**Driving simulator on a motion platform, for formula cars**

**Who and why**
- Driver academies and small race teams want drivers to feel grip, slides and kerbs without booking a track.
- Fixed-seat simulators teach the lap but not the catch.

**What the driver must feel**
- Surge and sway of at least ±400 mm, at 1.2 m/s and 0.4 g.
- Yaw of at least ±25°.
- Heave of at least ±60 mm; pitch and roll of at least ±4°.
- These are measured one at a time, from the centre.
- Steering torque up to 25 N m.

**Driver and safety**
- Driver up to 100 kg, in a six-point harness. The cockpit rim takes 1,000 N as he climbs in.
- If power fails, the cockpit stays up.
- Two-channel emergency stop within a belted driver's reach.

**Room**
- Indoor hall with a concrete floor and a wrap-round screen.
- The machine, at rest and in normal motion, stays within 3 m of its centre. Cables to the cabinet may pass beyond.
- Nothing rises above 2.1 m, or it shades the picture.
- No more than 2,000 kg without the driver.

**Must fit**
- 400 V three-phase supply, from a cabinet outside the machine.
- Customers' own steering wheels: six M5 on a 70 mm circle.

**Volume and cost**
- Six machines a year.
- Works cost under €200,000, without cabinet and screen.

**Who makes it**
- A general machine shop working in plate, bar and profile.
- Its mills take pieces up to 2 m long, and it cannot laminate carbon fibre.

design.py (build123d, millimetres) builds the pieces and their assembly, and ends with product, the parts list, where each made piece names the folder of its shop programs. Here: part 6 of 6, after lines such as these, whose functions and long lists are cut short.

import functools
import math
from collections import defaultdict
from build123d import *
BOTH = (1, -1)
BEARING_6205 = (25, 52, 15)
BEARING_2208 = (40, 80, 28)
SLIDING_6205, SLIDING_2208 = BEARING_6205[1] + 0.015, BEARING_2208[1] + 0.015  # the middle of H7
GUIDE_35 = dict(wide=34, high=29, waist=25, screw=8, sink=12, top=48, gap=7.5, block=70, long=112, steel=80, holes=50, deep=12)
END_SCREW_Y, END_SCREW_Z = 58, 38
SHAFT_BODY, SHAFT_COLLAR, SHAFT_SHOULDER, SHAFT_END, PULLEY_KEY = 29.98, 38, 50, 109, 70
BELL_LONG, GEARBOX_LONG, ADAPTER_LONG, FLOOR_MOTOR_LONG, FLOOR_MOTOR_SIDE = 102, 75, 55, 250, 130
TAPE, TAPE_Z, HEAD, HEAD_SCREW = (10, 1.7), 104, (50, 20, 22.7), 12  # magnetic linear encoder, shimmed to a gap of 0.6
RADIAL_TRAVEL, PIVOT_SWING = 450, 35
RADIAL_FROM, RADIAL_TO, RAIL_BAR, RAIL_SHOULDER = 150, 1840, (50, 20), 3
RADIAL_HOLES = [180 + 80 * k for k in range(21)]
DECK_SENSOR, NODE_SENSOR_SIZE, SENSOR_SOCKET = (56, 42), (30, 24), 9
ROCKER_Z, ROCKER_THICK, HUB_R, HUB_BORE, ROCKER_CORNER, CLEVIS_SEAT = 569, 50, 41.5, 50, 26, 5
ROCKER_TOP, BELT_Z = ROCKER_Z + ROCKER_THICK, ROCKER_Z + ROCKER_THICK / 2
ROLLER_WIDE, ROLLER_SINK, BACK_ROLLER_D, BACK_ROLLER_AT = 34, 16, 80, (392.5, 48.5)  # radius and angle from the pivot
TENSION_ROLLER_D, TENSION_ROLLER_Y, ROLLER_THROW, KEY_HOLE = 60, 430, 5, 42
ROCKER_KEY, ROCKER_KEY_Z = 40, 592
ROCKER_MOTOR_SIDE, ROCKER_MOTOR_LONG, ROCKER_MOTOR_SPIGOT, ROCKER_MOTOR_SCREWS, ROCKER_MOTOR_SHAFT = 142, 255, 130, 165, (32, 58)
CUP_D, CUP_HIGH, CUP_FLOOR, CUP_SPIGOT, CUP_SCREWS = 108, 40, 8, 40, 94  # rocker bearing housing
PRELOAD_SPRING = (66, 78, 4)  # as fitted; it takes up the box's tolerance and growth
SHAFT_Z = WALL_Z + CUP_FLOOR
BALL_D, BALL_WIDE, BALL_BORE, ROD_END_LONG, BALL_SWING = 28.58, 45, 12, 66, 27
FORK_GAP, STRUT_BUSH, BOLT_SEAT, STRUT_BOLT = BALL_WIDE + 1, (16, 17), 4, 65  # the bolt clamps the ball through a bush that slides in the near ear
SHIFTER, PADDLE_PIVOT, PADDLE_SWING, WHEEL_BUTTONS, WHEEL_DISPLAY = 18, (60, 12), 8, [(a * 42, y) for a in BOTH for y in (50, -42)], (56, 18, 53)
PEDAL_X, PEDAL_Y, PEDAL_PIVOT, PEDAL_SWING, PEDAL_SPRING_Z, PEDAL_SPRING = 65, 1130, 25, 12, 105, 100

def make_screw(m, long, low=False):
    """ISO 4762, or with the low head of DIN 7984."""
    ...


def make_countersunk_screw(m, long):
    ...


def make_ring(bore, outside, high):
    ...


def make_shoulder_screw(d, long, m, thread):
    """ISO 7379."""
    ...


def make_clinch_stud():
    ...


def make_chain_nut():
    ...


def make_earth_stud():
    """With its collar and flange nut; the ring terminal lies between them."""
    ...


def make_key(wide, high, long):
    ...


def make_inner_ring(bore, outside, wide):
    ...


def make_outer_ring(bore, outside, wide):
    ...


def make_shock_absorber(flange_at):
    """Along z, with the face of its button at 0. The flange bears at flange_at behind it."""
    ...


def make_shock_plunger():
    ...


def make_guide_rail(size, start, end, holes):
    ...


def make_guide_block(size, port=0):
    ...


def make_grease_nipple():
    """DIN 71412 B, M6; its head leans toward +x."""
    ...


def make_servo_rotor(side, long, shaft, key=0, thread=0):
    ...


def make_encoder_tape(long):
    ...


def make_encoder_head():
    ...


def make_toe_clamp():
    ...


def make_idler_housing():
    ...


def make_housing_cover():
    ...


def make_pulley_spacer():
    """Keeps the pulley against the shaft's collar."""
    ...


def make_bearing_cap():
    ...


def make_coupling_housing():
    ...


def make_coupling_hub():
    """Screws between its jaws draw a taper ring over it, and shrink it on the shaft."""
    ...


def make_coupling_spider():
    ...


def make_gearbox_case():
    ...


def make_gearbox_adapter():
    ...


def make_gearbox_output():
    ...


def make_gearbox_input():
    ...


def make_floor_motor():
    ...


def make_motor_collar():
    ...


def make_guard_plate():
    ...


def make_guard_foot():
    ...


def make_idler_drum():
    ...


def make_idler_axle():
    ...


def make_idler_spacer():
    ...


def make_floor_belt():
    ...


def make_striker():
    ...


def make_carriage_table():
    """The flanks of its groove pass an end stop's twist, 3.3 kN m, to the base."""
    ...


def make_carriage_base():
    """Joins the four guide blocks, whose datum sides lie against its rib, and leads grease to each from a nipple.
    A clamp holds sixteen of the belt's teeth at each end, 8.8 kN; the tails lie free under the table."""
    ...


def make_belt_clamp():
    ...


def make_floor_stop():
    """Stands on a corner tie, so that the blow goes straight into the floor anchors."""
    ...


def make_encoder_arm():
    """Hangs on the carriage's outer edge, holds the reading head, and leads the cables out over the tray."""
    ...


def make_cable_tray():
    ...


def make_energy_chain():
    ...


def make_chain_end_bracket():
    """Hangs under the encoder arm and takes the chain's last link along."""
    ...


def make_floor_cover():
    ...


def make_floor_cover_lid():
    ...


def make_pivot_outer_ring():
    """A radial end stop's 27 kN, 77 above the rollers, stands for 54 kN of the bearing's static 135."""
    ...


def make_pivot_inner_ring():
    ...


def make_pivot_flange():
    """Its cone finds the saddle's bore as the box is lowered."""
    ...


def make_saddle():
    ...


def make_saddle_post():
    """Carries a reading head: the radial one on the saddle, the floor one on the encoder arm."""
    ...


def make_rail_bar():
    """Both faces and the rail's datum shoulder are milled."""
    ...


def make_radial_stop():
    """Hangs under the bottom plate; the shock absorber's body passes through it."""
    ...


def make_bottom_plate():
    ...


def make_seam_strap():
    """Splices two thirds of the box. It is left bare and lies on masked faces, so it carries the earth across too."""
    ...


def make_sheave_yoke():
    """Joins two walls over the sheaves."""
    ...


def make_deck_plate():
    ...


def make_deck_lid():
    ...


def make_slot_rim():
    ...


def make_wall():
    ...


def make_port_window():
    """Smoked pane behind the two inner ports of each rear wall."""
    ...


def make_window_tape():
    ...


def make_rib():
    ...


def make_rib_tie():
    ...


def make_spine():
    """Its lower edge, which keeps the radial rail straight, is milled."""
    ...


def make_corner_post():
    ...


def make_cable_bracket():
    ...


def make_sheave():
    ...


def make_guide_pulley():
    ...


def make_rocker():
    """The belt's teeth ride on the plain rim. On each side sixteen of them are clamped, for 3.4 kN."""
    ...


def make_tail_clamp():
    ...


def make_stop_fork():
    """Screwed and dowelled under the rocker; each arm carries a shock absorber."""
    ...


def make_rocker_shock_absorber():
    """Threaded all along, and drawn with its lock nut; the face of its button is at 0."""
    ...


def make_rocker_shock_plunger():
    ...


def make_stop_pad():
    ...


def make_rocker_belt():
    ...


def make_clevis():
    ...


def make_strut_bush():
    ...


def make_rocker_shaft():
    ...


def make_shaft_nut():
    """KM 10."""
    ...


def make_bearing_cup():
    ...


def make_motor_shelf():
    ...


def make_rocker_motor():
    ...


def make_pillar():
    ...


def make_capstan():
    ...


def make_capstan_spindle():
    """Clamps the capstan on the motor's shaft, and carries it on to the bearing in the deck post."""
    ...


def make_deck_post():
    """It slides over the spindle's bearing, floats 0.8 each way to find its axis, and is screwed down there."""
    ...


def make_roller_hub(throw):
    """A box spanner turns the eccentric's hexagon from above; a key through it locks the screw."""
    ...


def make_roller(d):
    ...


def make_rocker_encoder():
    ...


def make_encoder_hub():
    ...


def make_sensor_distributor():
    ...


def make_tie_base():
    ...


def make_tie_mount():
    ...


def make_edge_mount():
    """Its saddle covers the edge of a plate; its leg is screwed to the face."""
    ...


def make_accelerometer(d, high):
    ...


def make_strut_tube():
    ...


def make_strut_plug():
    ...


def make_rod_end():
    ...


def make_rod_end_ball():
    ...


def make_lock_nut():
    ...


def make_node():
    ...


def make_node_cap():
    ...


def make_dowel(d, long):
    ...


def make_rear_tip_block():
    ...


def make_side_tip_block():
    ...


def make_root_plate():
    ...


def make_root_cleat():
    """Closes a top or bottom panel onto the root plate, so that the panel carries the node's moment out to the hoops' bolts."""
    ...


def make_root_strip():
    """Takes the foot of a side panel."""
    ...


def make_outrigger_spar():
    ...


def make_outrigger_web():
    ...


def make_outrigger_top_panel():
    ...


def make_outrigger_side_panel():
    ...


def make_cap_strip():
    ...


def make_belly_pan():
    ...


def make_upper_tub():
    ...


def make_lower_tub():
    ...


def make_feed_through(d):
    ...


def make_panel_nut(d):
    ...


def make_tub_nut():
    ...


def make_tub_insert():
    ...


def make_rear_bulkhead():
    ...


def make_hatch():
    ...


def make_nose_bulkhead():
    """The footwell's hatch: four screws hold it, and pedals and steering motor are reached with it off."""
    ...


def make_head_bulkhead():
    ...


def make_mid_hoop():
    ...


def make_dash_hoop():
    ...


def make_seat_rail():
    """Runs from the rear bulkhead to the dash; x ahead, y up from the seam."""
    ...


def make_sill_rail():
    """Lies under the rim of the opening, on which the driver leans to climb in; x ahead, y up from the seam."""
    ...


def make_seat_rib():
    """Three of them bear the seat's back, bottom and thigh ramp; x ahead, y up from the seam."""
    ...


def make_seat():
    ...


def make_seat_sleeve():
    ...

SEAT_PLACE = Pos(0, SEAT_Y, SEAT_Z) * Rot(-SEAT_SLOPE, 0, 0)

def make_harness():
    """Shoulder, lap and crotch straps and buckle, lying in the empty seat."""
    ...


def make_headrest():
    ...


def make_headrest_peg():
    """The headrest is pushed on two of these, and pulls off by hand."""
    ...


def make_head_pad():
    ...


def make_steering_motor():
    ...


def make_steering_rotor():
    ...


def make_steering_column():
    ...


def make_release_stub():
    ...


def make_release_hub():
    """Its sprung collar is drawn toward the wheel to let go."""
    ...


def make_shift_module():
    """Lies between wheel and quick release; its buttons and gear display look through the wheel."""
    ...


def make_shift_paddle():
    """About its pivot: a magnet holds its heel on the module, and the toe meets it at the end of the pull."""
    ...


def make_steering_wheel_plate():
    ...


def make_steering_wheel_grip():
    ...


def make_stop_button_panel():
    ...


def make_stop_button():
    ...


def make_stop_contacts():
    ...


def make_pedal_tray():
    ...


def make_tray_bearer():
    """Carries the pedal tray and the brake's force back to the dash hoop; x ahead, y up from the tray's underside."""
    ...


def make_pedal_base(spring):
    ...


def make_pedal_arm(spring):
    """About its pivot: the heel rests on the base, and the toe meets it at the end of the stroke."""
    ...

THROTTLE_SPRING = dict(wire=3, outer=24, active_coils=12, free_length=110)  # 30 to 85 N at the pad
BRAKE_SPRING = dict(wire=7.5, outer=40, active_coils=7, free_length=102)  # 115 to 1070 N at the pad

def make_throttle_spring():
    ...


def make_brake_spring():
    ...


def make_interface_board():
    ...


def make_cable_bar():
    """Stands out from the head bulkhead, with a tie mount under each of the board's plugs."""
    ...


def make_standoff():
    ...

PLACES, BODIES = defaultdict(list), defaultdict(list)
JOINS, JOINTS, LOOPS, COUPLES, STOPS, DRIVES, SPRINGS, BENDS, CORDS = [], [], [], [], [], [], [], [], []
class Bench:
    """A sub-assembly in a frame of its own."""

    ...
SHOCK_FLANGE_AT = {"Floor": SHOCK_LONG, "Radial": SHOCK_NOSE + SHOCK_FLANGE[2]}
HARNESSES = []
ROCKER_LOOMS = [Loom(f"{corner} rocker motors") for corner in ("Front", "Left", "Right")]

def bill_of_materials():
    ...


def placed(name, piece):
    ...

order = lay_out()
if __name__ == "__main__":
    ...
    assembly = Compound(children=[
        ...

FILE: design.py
        *placed("Key 8x7x70", make_key(8, 7, PULLEY_KEY)),  # Key 8x7x70
        *placed("Pulley spacer", make_pulley_spacer()),  # Pulley spacer
        *placed("Bearing 6205 inner ring", make_inner_ring(*BEARING_6205)),  # Bearing 6205 inner ring
        *placed("Bearing 6205 outer ring", make_outer_ring(*BEARING_6205)),  # Bearing 6205 outer ring
        *placed("Bearing cap", make_bearing_cap()),  # Bearing cap
        *placed("Coupling housing", make_coupling_housing()),  # Coupling housing
        *placed("Coupling hub", make_coupling_hub()),  # Coupling hub
        *placed("Coupling spider", make_coupling_spider()),  # Coupling spider
        *placed("Gearbox output", make_gearbox_output()),  # Gearbox output
        *placed("Gearbox input", make_gearbox_input()),  # Gearbox input
        *placed("Gearbox case", make_gearbox_case()),  # Gearbox case
        *placed("Gearbox adapter", make_gearbox_adapter()),  # Gearbox adapter
        *placed("Floor motor", make_floor_motor()),  # Floor motor
        *placed("Floor motor rotor", make_servo_rotor(FLOOR_MOTOR_SIDE, FLOOR_MOTOR_LONG, (24, 50), key=8)),  # Floor motor rotor
        *placed("Idler housing", make_idler_housing()),  # Idler housing
        *placed("Idler drum", make_idler_drum()),  # Idler drum
        *placed("Idler spacer", make_idler_spacer()),  # Idler spacer
        *placed("Idler axle", make_idler_axle()),  # Idler axle
        *placed("Toe clamp", make_toe_clamp()),  # Toe clamp
        *placed("Cable tray", make_cable_tray()),  # Cable tray
        *placed("Clinch stud", make_clinch_stud()),  # Clinch stud
        *placed("Motor collar", make_motor_collar()),  # Motor collar
        *placed("Guard plate", make_guard_plate()),  # Guard plate
        *placed("Guard foot", make_guard_foot()),  # Guard foot
        *placed("Floor cover", make_floor_cover()),  # Floor cover
        *placed("Floor cover lid", make_floor_cover_lid()),  # Floor cover lid
        *placed("Tie base", make_tie_base()),  # Tie base
        *placed("Tie mount", make_tie_mount()),  # Tie mount
        *placed("Edge mount", make_edge_mount()),  # Edge mount
        *placed("Earth stud", make_earth_stud()),  # Earth stud
        *placed("Carriage base", make_carriage_base()),  # Carriage base
        *placed("Grease nipple", make_grease_nipple()),  # Grease nipple
        *placed("Low head screw", make_screw(8, 20, low=True)),  # Low head screw
        *placed("Carriage table", make_carriage_table()),  # Carriage table
        *placed("Striker", make_striker()),  # Striker
        *placed("Floor belt", make_floor_belt()),  # Floor belt
        *placed("Belt clamp", make_belt_clamp()),  # Belt clamp
        *placed("Energy chain", make_energy_chain()),  # Energy chain
        *placed("Chain end bracket", make_chain_end_bracket()),  # Chain end bracket
        *placed("Chain nut", make_chain_nut()),  # Chain nut
        *placed("Encoder arm", make_encoder_arm()),  # Encoder arm

        *placed("Linear encoder head", make_encoder_head()),  # Linear encoder head
        *placed("Floor stop", make_floor_stop()),  # Floor stop
        *placed("Floor shock absorber", make_shock_absorber(SHOCK_FLANGE_AT["Floor"])),  # Floor shock absorber
        *placed("Floor shock plunger", make_shock_plunger()),  # Floor shock plunger
        *placed("Housing cover", make_housing_cover()),  # Housing cover
        *placed("Pivot bearing inner ring", make_pivot_inner_ring()),  # Pivot bearing inner ring
        *placed("Pivot bearing outer ring", make_pivot_outer_ring()),  # Pivot bearing outer ring
        *placed("Pivot flange", make_pivot_flange()),  # Pivot flange
        *placed("Saddle", make_saddle()),  # Saddle
        *placed("Saddle post", make_saddle_post()),  # Saddle post
        *placed("Bottom plate", make_bottom_plate()),  # Bottom plate
        *placed("Seam strap", make_seam_strap()),  # Seam strap
        *placed("Countersunk screw", make_countersunk_screw(8, 25)),  # Countersunk screw
        *placed("Spine", make_spine()),  # Spine
        *placed("Corner post", make_corner_post()),  # Corner post
        *placed("Rail bar", make_rail_bar()),  # Rail bar
        *placed("Radial guide rail", make_guide_rail(GUIDE_35, RADIAL_FROM, RADIAL_TO, RADIAL_HOLES)),  # Radial guide rail
        *placed("Radial encoder tape", make_encoder_tape(2 * RADIAL_TRAVEL + HEAD[0])),  # Radial encoder tape
        *placed("Radial stop", make_radial_stop()),  # Radial stop
        *placed("Radial shock absorber", make_shock_absorber(SHOCK_FLANGE_AT["Radial"])),  # Radial shock absorber
        *placed("Radial shock plunger", make_shock_plunger()),  # Radial shock plunger
        *placed("Stop pad", make_stop_pad()),  # Stop pad
        *placed("Bearing cup", make_bearing_cup()),  # Bearing cup
        *placed("Rib", make_rib()),  # Rib
        *placed("Rib tie", make_rib_tie()),  # Rib tie
        *placed("Sheave", make_sheave()),  # Sheave
        *placed("Guide pulley", make_guide_pulley()),  # Guide pulley
        *placed("Pulley bolt", make_shoulder_screw(10, 25, 8, 13)),  # Pulley bolt
        *placed("Motor shelf", make_motor_shelf()),  # Motor shelf
        *placed("Rocker motor", make_rocker_motor()),  # Rocker motor
        *placed("Rocker motor rotor", make_servo_rotor(ROCKER_MOTOR_SIDE, ROCKER_MOTOR_LONG, ROCKER_MOTOR_SHAFT, key=10, thread=12)),  # Rocker motor rotor
        *placed("Capstan", make_capstan()),  # Capstan
        *placed("Capstan spindle", make_capstan_spindle()),  # Capstan spindle
        *placed("Pillar", make_pillar()),  # Pillar
        *placed("Rocker shaft", make_rocker_shaft()),  # Rocker shaft
        *placed("Key 14x9x40", make_key(14, 9, ROCKER_KEY)),  # Key 14x9x40
        *placed("Stop fork", make_stop_fork()),  # Stop fork
        *placed("Dowel 12x50", make_dowel(12, 50)),  # Dowel 12x50
        *placed("Rocker shock absorber", make_rocker_shock_absorber()),  # Rocker shock absorber
        *placed("Rocker shock plunger", make_rocker_shock_plunger()),  # Rocker shock plunger
        *placed("Rocker", make_rocker()),  # Rocker
        *placed("Tail clamp", make_tail_clamp()),  # Tail clamp
        *placed("Shaft nut", make_shaft_nut()),  # Shaft nut
        *placed("Roller bearing inner ring", make_inner_ring(*BEARING_2208)),  # Roller bearing inner ring
        *placed("Roller bearing outer ring", make_outer_ring(*BEARING_2208)),  # Roller bearing outer ring
        *placed("Clevis", make_clevis()),  # Clevis
        *placed("Rod end", make_rod_end()),  # Rod end
        *placed("Rod end ball", make_rod_end_ball()),  # Rod end ball
        *placed("Lock nut", make_lock_nut()),  # Lock nut
        *placed("Strut bush", make_strut_bush()),  # Strut bush
        *placed("Strut bolt", make_shoulder_screw(BALL_BORE, STRUT_BOLT, 10, 16)),  # Strut bolt
        *placed("Preload spring", make_ring(*PRELOAD_SPRING)),  # Preload spring
        *placed("Back roller hub", make_roller_hub(0)),  # Back roller hub
        *placed("Back roller", make_roller(BACK_ROLLER_D)),  # Back roller
        *placed("Tension roller hub", make_roller_hub(ROLLER_THROW)),  # Tension roller hub
        *placed("Tension roller", make_roller(TENSION_ROLLER_D)),  # Tension roller
        *placed("Rocker belt", make_rocker_belt()),  # Rocker belt
        *placed("Wall", make_wall()),  # Wall
        *placed("Sheave yoke", make_sheave_yoke()),  # Sheave yoke
        *placed("Cable bracket", make_cable_bracket()),  # Cable bracket
        *placed("Window tape", make_window_tape()),  # Window tape
        *placed("Port window", make_port_window()),  # Port window
        *placed("Radial guide block", make_guide_block(GUIDE_35)),  # Radial guide block
        *placed("Deck plate", make_deck_plate()),  # Deck plate
        *placed("Deck lid", make_deck_lid()),  # Deck lid
        *placed("Slot rim", make_slot_rim()),  # Slot rim
        *placed("Deck post", make_deck_post()),  # Deck post
        *placed("Washer M5", make_ring(5.3, 10, 1)),  # Washer M5
        *placed("Rocker encoder", make_rocker_encoder()),  # Rocker encoder
        *placed("Rocker encoder hub", make_encoder_hub()),  # Rocker encoder hub
        *placed("Deck accelerometer", make_accelerometer(*DECK_SENSOR)),  # Deck accelerometer
        *placed("Sensor distributor", make_sensor_distributor()),  # Sensor distributor
        *placed("Strut tube", make_strut_tube()),  # Strut tube
        *placed("Strut plug", make_strut_plug()),  # Strut plug
        *placed("Mid hoop", make_mid_hoop()),  # Mid hoop
        *placed("Seat rail", make_seat_rail()),  # Seat rail
        *placed("Seat rib", make_seat_rib()),  # Seat rib
        *placed("Sill rail", make_sill_rail()),  # Sill rail
        *placed("Dash hoop", make_dash_hoop()),  # Dash hoop
        *placed("Head bulkhead", make_head_bulkhead()),  # Head bulkhead
        *placed("Cable bar", make_cable_bar()),  # Cable bar
        *placed("Standoff", make_standoff()),  # Standoff
        *placed("Interface board", make_interface_board()),  # Interface board
        *placed("Pedal tray", make_pedal_tray()),  # Pedal tray
        *placed("Tray bearer", make_tray_bearer()),  # Tray bearer
        *placed("Throttle pedal base", make_pedal_base(THROTTLE_SPRING)),  # Throttle pedal base
        *placed("Throttle pedal", make_pedal_arm(THROTTLE_SPRING)),  # Throttle pedal
        *placed("Throttle spring", make_throttle_spring()),  # Throttle spring
        *placed("Brake pedal base", make_pedal_base(BRAKE_SPRING)),  # Brake pedal base
        *placed("Brake pedal", make_pedal_arm(BRAKE_SPRING)),  # Brake pedal
        *placed("Brake spring", make_brake_spring()),  # Brake spring
        *placed("Seat", make_seat()),  # Seat
        *placed("Seat sleeve", make_seat_sleeve()),  # Seat sleeve
        *placed("Harness", make_harness()),  # Harness
        *placed("Steering motor", make_steering_motor()),  # Steering motor
        *placed("Steering motor rotor", make_steering_rotor()),  # Steering motor rotor
        *placed("Steering column", make_steering_column()),  # Steering column
        *placed("Dowel 8x40", make_dowel(8, 40)),  # Dowel 8x40
        *placed("Quick release stub", make_release_stub()),  # Quick release stub
        *placed("Quick release hub", make_release_hub()),  # Quick release hub
        *placed("Shift module", make_shift_module()),  # Shift module
        *placed("Shift paddle", make_shift_paddle()),  # Shift paddle
        *placed("Steering wheel plate", make_steering_wheel_plate()),  # Steering wheel plate
        *placed("Steering wheel grip", make_steering_wheel_grip()),  # Steering wheel grip
        *placed("Stop button panel", make_stop_button_panel()),  # Stop button panel
        *placed("Emergency stop button", make_stop_button()),  # Emergency stop button
        *placed("Emergency stop contacts", make_stop_contacts()),  # Emergency stop contacts
        *placed("Lower tub", make_lower_tub()),  # Lower tub
        *placed("Feed-through M23", make_feed_through(23)),  # Feed-through M23
        *placed("Feed-through nut M23", make_panel_nut(23)),  # Feed-through nut M23
        *placed("Feed-through M12", make_feed_through(12)),  # Feed-through M12
        *placed("Feed-through nut M12", make_panel_nut(12)),  # Feed-through nut M12
        *placed("Tub nut", make_tub_nut()),  # Tub nut
        *placed("Upper tub", make_upper_tub()),  # Upper tub
        *placed("Rear bulkhead", make_rear_bulkhead()),  # Rear bulkhead
        *placed("Nose bulkhead", make_nose_bulkhead()),  # Nose bulkhead
        *placed("Tub insert", make_tub_insert()),  # Tub insert
        *placed("Root plate", make_root_plate()),  # Root plate
        *placed("Root cleat", make_root_cleat()),  # Root cleat
        *placed("Dowel 10x30", make_dowel(10, 30)),  # Dowel 10x30
        *placed("Root strip", make_root_strip()),  # Root strip
        *placed("Outrigger spar", make_outrigger_spar()),  # Outrigger spar
        *placed("Outrigger web", make_outrigger_web()),  # Outrigger web
        *placed("Rear tip block", make_rear_tip_block()),  # Rear tip block
        *placed("Outrigger top panel", make_outrigger_top_panel()),  # Outrigger top panel
        *placed("Cap strip", make_cap_strip()),  # Cap strip
        *placed("Outrigger side panel", make_outrigger_side_panel()),  # Outrigger side panel
        *placed("Node", make_node()),  # Node
        *placed("Dowel 8x24", make_dowel(8, 24)),  # Dowel 8x24
        *placed("Rear node cap", make_node_cap()),  # Rear node cap
        *placed("Node accelerometer", make_accelerometer(*NODE_SENSOR_SIZE)),  # Node accelerometer
        *placed("Side tip block", make_side_tip_block()),  # Side tip block
        *placed("Side node cap", make_node_cap()),  # Side node cap
        *placed("Belly pan", make_belly_pan()),  # Belly pan
        *placed("Hatch", make_hatch()),  # Hatch
        *placed("Headrest", make_headrest()),  # Headrest
        *placed("Headrest peg", make_headrest_peg()),  # Headrest peg
        *placed("Head pad", make_head_pad()),  # Head pad
        *placed("Screw M3x6", make_screw(3, 6)),  # Screw M3x6
        *placed("Screw M4x8", make_screw(4, 8)),  # Screw M4x8
        *placed("Screw M4x10", make_screw(4, 10)),  # Screw M4x10
        *placed("Screw M4x12", make_screw(4, 12)),  # Screw M4x12
        *placed("Screw M5x16", make_screw(5, 16)),  # Screw M5x16
        *placed("Screw M5x20", make_screw(5, 20)),  # Screw M5x20
        *placed("Screw M5x30", make_screw(5, 30)),  # Screw M5x30
        *placed("Screw M5x50", make_screw(5, 50)),  # Screw M5x50
        *placed("Screw M6x12", make_screw(6, 12)),  # Screw M6x12
        *placed("Screw M6x16", make_screw(6, 16)),  # Screw M6x16
        *placed("Screw M6x20", make_screw(6, 20)),  # Screw M6x20
        *placed("Screw M6x25", make_screw(6, 25)),  # Screw M6x25
        *placed("Screw M6x30", make_screw(6, 30)),  # Screw M6x30
        *placed("Screw M6x35", make_screw(6, 35)),  # Screw M6x35
        *placed("Screw M8x16", make_screw(8, 16)),  # Screw M8x16
        *placed("Screw M8x25", make_screw(8, 25)),  # Screw M8x25
        *placed("Screw M8x30", make_screw(8, 30)),  # Screw M8x30
        *placed("Screw M8x35", make_screw(8, 35)),  # Screw M8x35
        *placed("Screw M8x40", make_screw(8, 40)),  # Screw M8x40
        *placed("Screw M8x60", make_screw(8, 60)),  # Screw M8x60
        *placed("Screw M8x70", make_screw(8, 70)),  # Screw M8x70
        *placed("Screw M8x80", make_screw(8, 80)),  # Screw M8x80
        *placed("Screw M10x25", make_screw(10, 25)),  # Screw M10x25
        *placed("Screw M10x30", make_screw(10, 30)),  # Screw M10x30
        *placed("Screw M10x40", make_screw(10, 40)),  # Screw M10x40
        *placed("Screw M10x60", make_screw(10, 60)),  # Screw M10x60
        *placed("Screw M10x90", make_screw(10, 90)),  # Screw M10x90
        *placed("Screw M12x35", make_screw(12, 35)),  # Screw M12x35
        *placed("Screw M12x45", make_screw(12, 45)),  # Screw M12x45
        *placed("Screw M12x80", make_screw(12, 80)),  # Screw M12x80
        *placed("Screw M12x130", make_screw(12, 130)),  # Screw M12x130
    ])

    def stage(carriages=(0, 0, 0), rockers=(0,) * 6, steering=0, throttle=0, brake=0, gear=0):
        return {**{f"carriage {n}": v for n, v in enumerate(carriages, 1)}, **{f"rocker {n}": v for n, v in enumerate(rockers, 1)},
                "steering": steering, "throttle pedal": throttle, "brake pedal": brake, "upshift paddle": PADDLE_SWING * (gear > 0), "downshift paddle": PADDLE_SWING * (gear < 0)}

    product = {
        "name": "Formula driving simulator on a two-stage motion platform",
        "yearly": 6,
        "pieces": bill_of_materials(),
        "bodies": dict(BODIES),
        "joins": JOINS,
        "joints": JOINTS,
        "loops": LOOPS,
        "couples": COUPLES,
        "stops": STOPS,
        "springs": SPRINGS,
        "bends": BENDS,
        "drives": DRIVES,
        "tools": [{"on": "Seat-1", "at": Bench(SEAT_PLACE, "cockpit").point(0, 520, -232), "payload_kg": 100}],
        "carries": [{"on": ["Seat-1"], "newtons": 1000}, {"on": ["Sill rail-1", "Sill rail-2"], "newtons": 1000}],
        "beside": [copy for copy in BODIES["floor"] if copy.startswith("Floor cover")],
        "cables": CORDS,
        "harnesses": HARNESSES,
        "order": order,
        "show": [
            {"move": stage((0, -300, 300), (10, 10, 10, -10, -10, 10), throttle=PEDAL_SWING, gear=1), "seconds": 1.2},
            {"move": stage((0, 300, -300), (-10, -10, -10, 10, 10, -10), brake=PEDAL_SWING, gear=-1), "seconds": 1.4},
            {"move": stage((-480, -120, -120), (-10, 10, 10, 0, 0, -10), steering=110), "seconds": 1.3},
            {"move": stage((450, 250, 250), (10, -10, -10, 0, 0, 10), steering=-110, throttle=6), "seconds": 1.5},
            {"move": stage(rockers=(14,) * 6, throttle=PEDAL_SWING), "seconds": 0.8},
            {"move": stage(), "seconds": 0.5},
        ],
        "tolerances": {  # the bands on the fits as drawn
            "Rocker": {"features": [{"at": [0, 0, 0], "d": HUB_BORE, "size": "H7"}]},
            "Rocker shaft": {"features": [{"at": [0, 0, BELT_Z - SHAFT_Z], "d": HUB_BORE - 0.03, "size": "js7"}]},
            "Bearing cup": {"features": [{"at": [0, 0, CUP_HIGH / 2], "d": SLIDING_2208, "size": "JS7", "ra": 0.8}]},
            "Drive housing": {"features": [{"at": [0, s * END_SCREW_Y, 0], "d": SLIDING_6205, "size": "JS7", "ra": 0.8} for s in BOTH]},
            "together": [["Outrigger spar", "Side tip block"], ["Outrigger spar", "Rear tip block"]],
        },
        "spec": {"grams": 1600000, "volts": 400},
    }
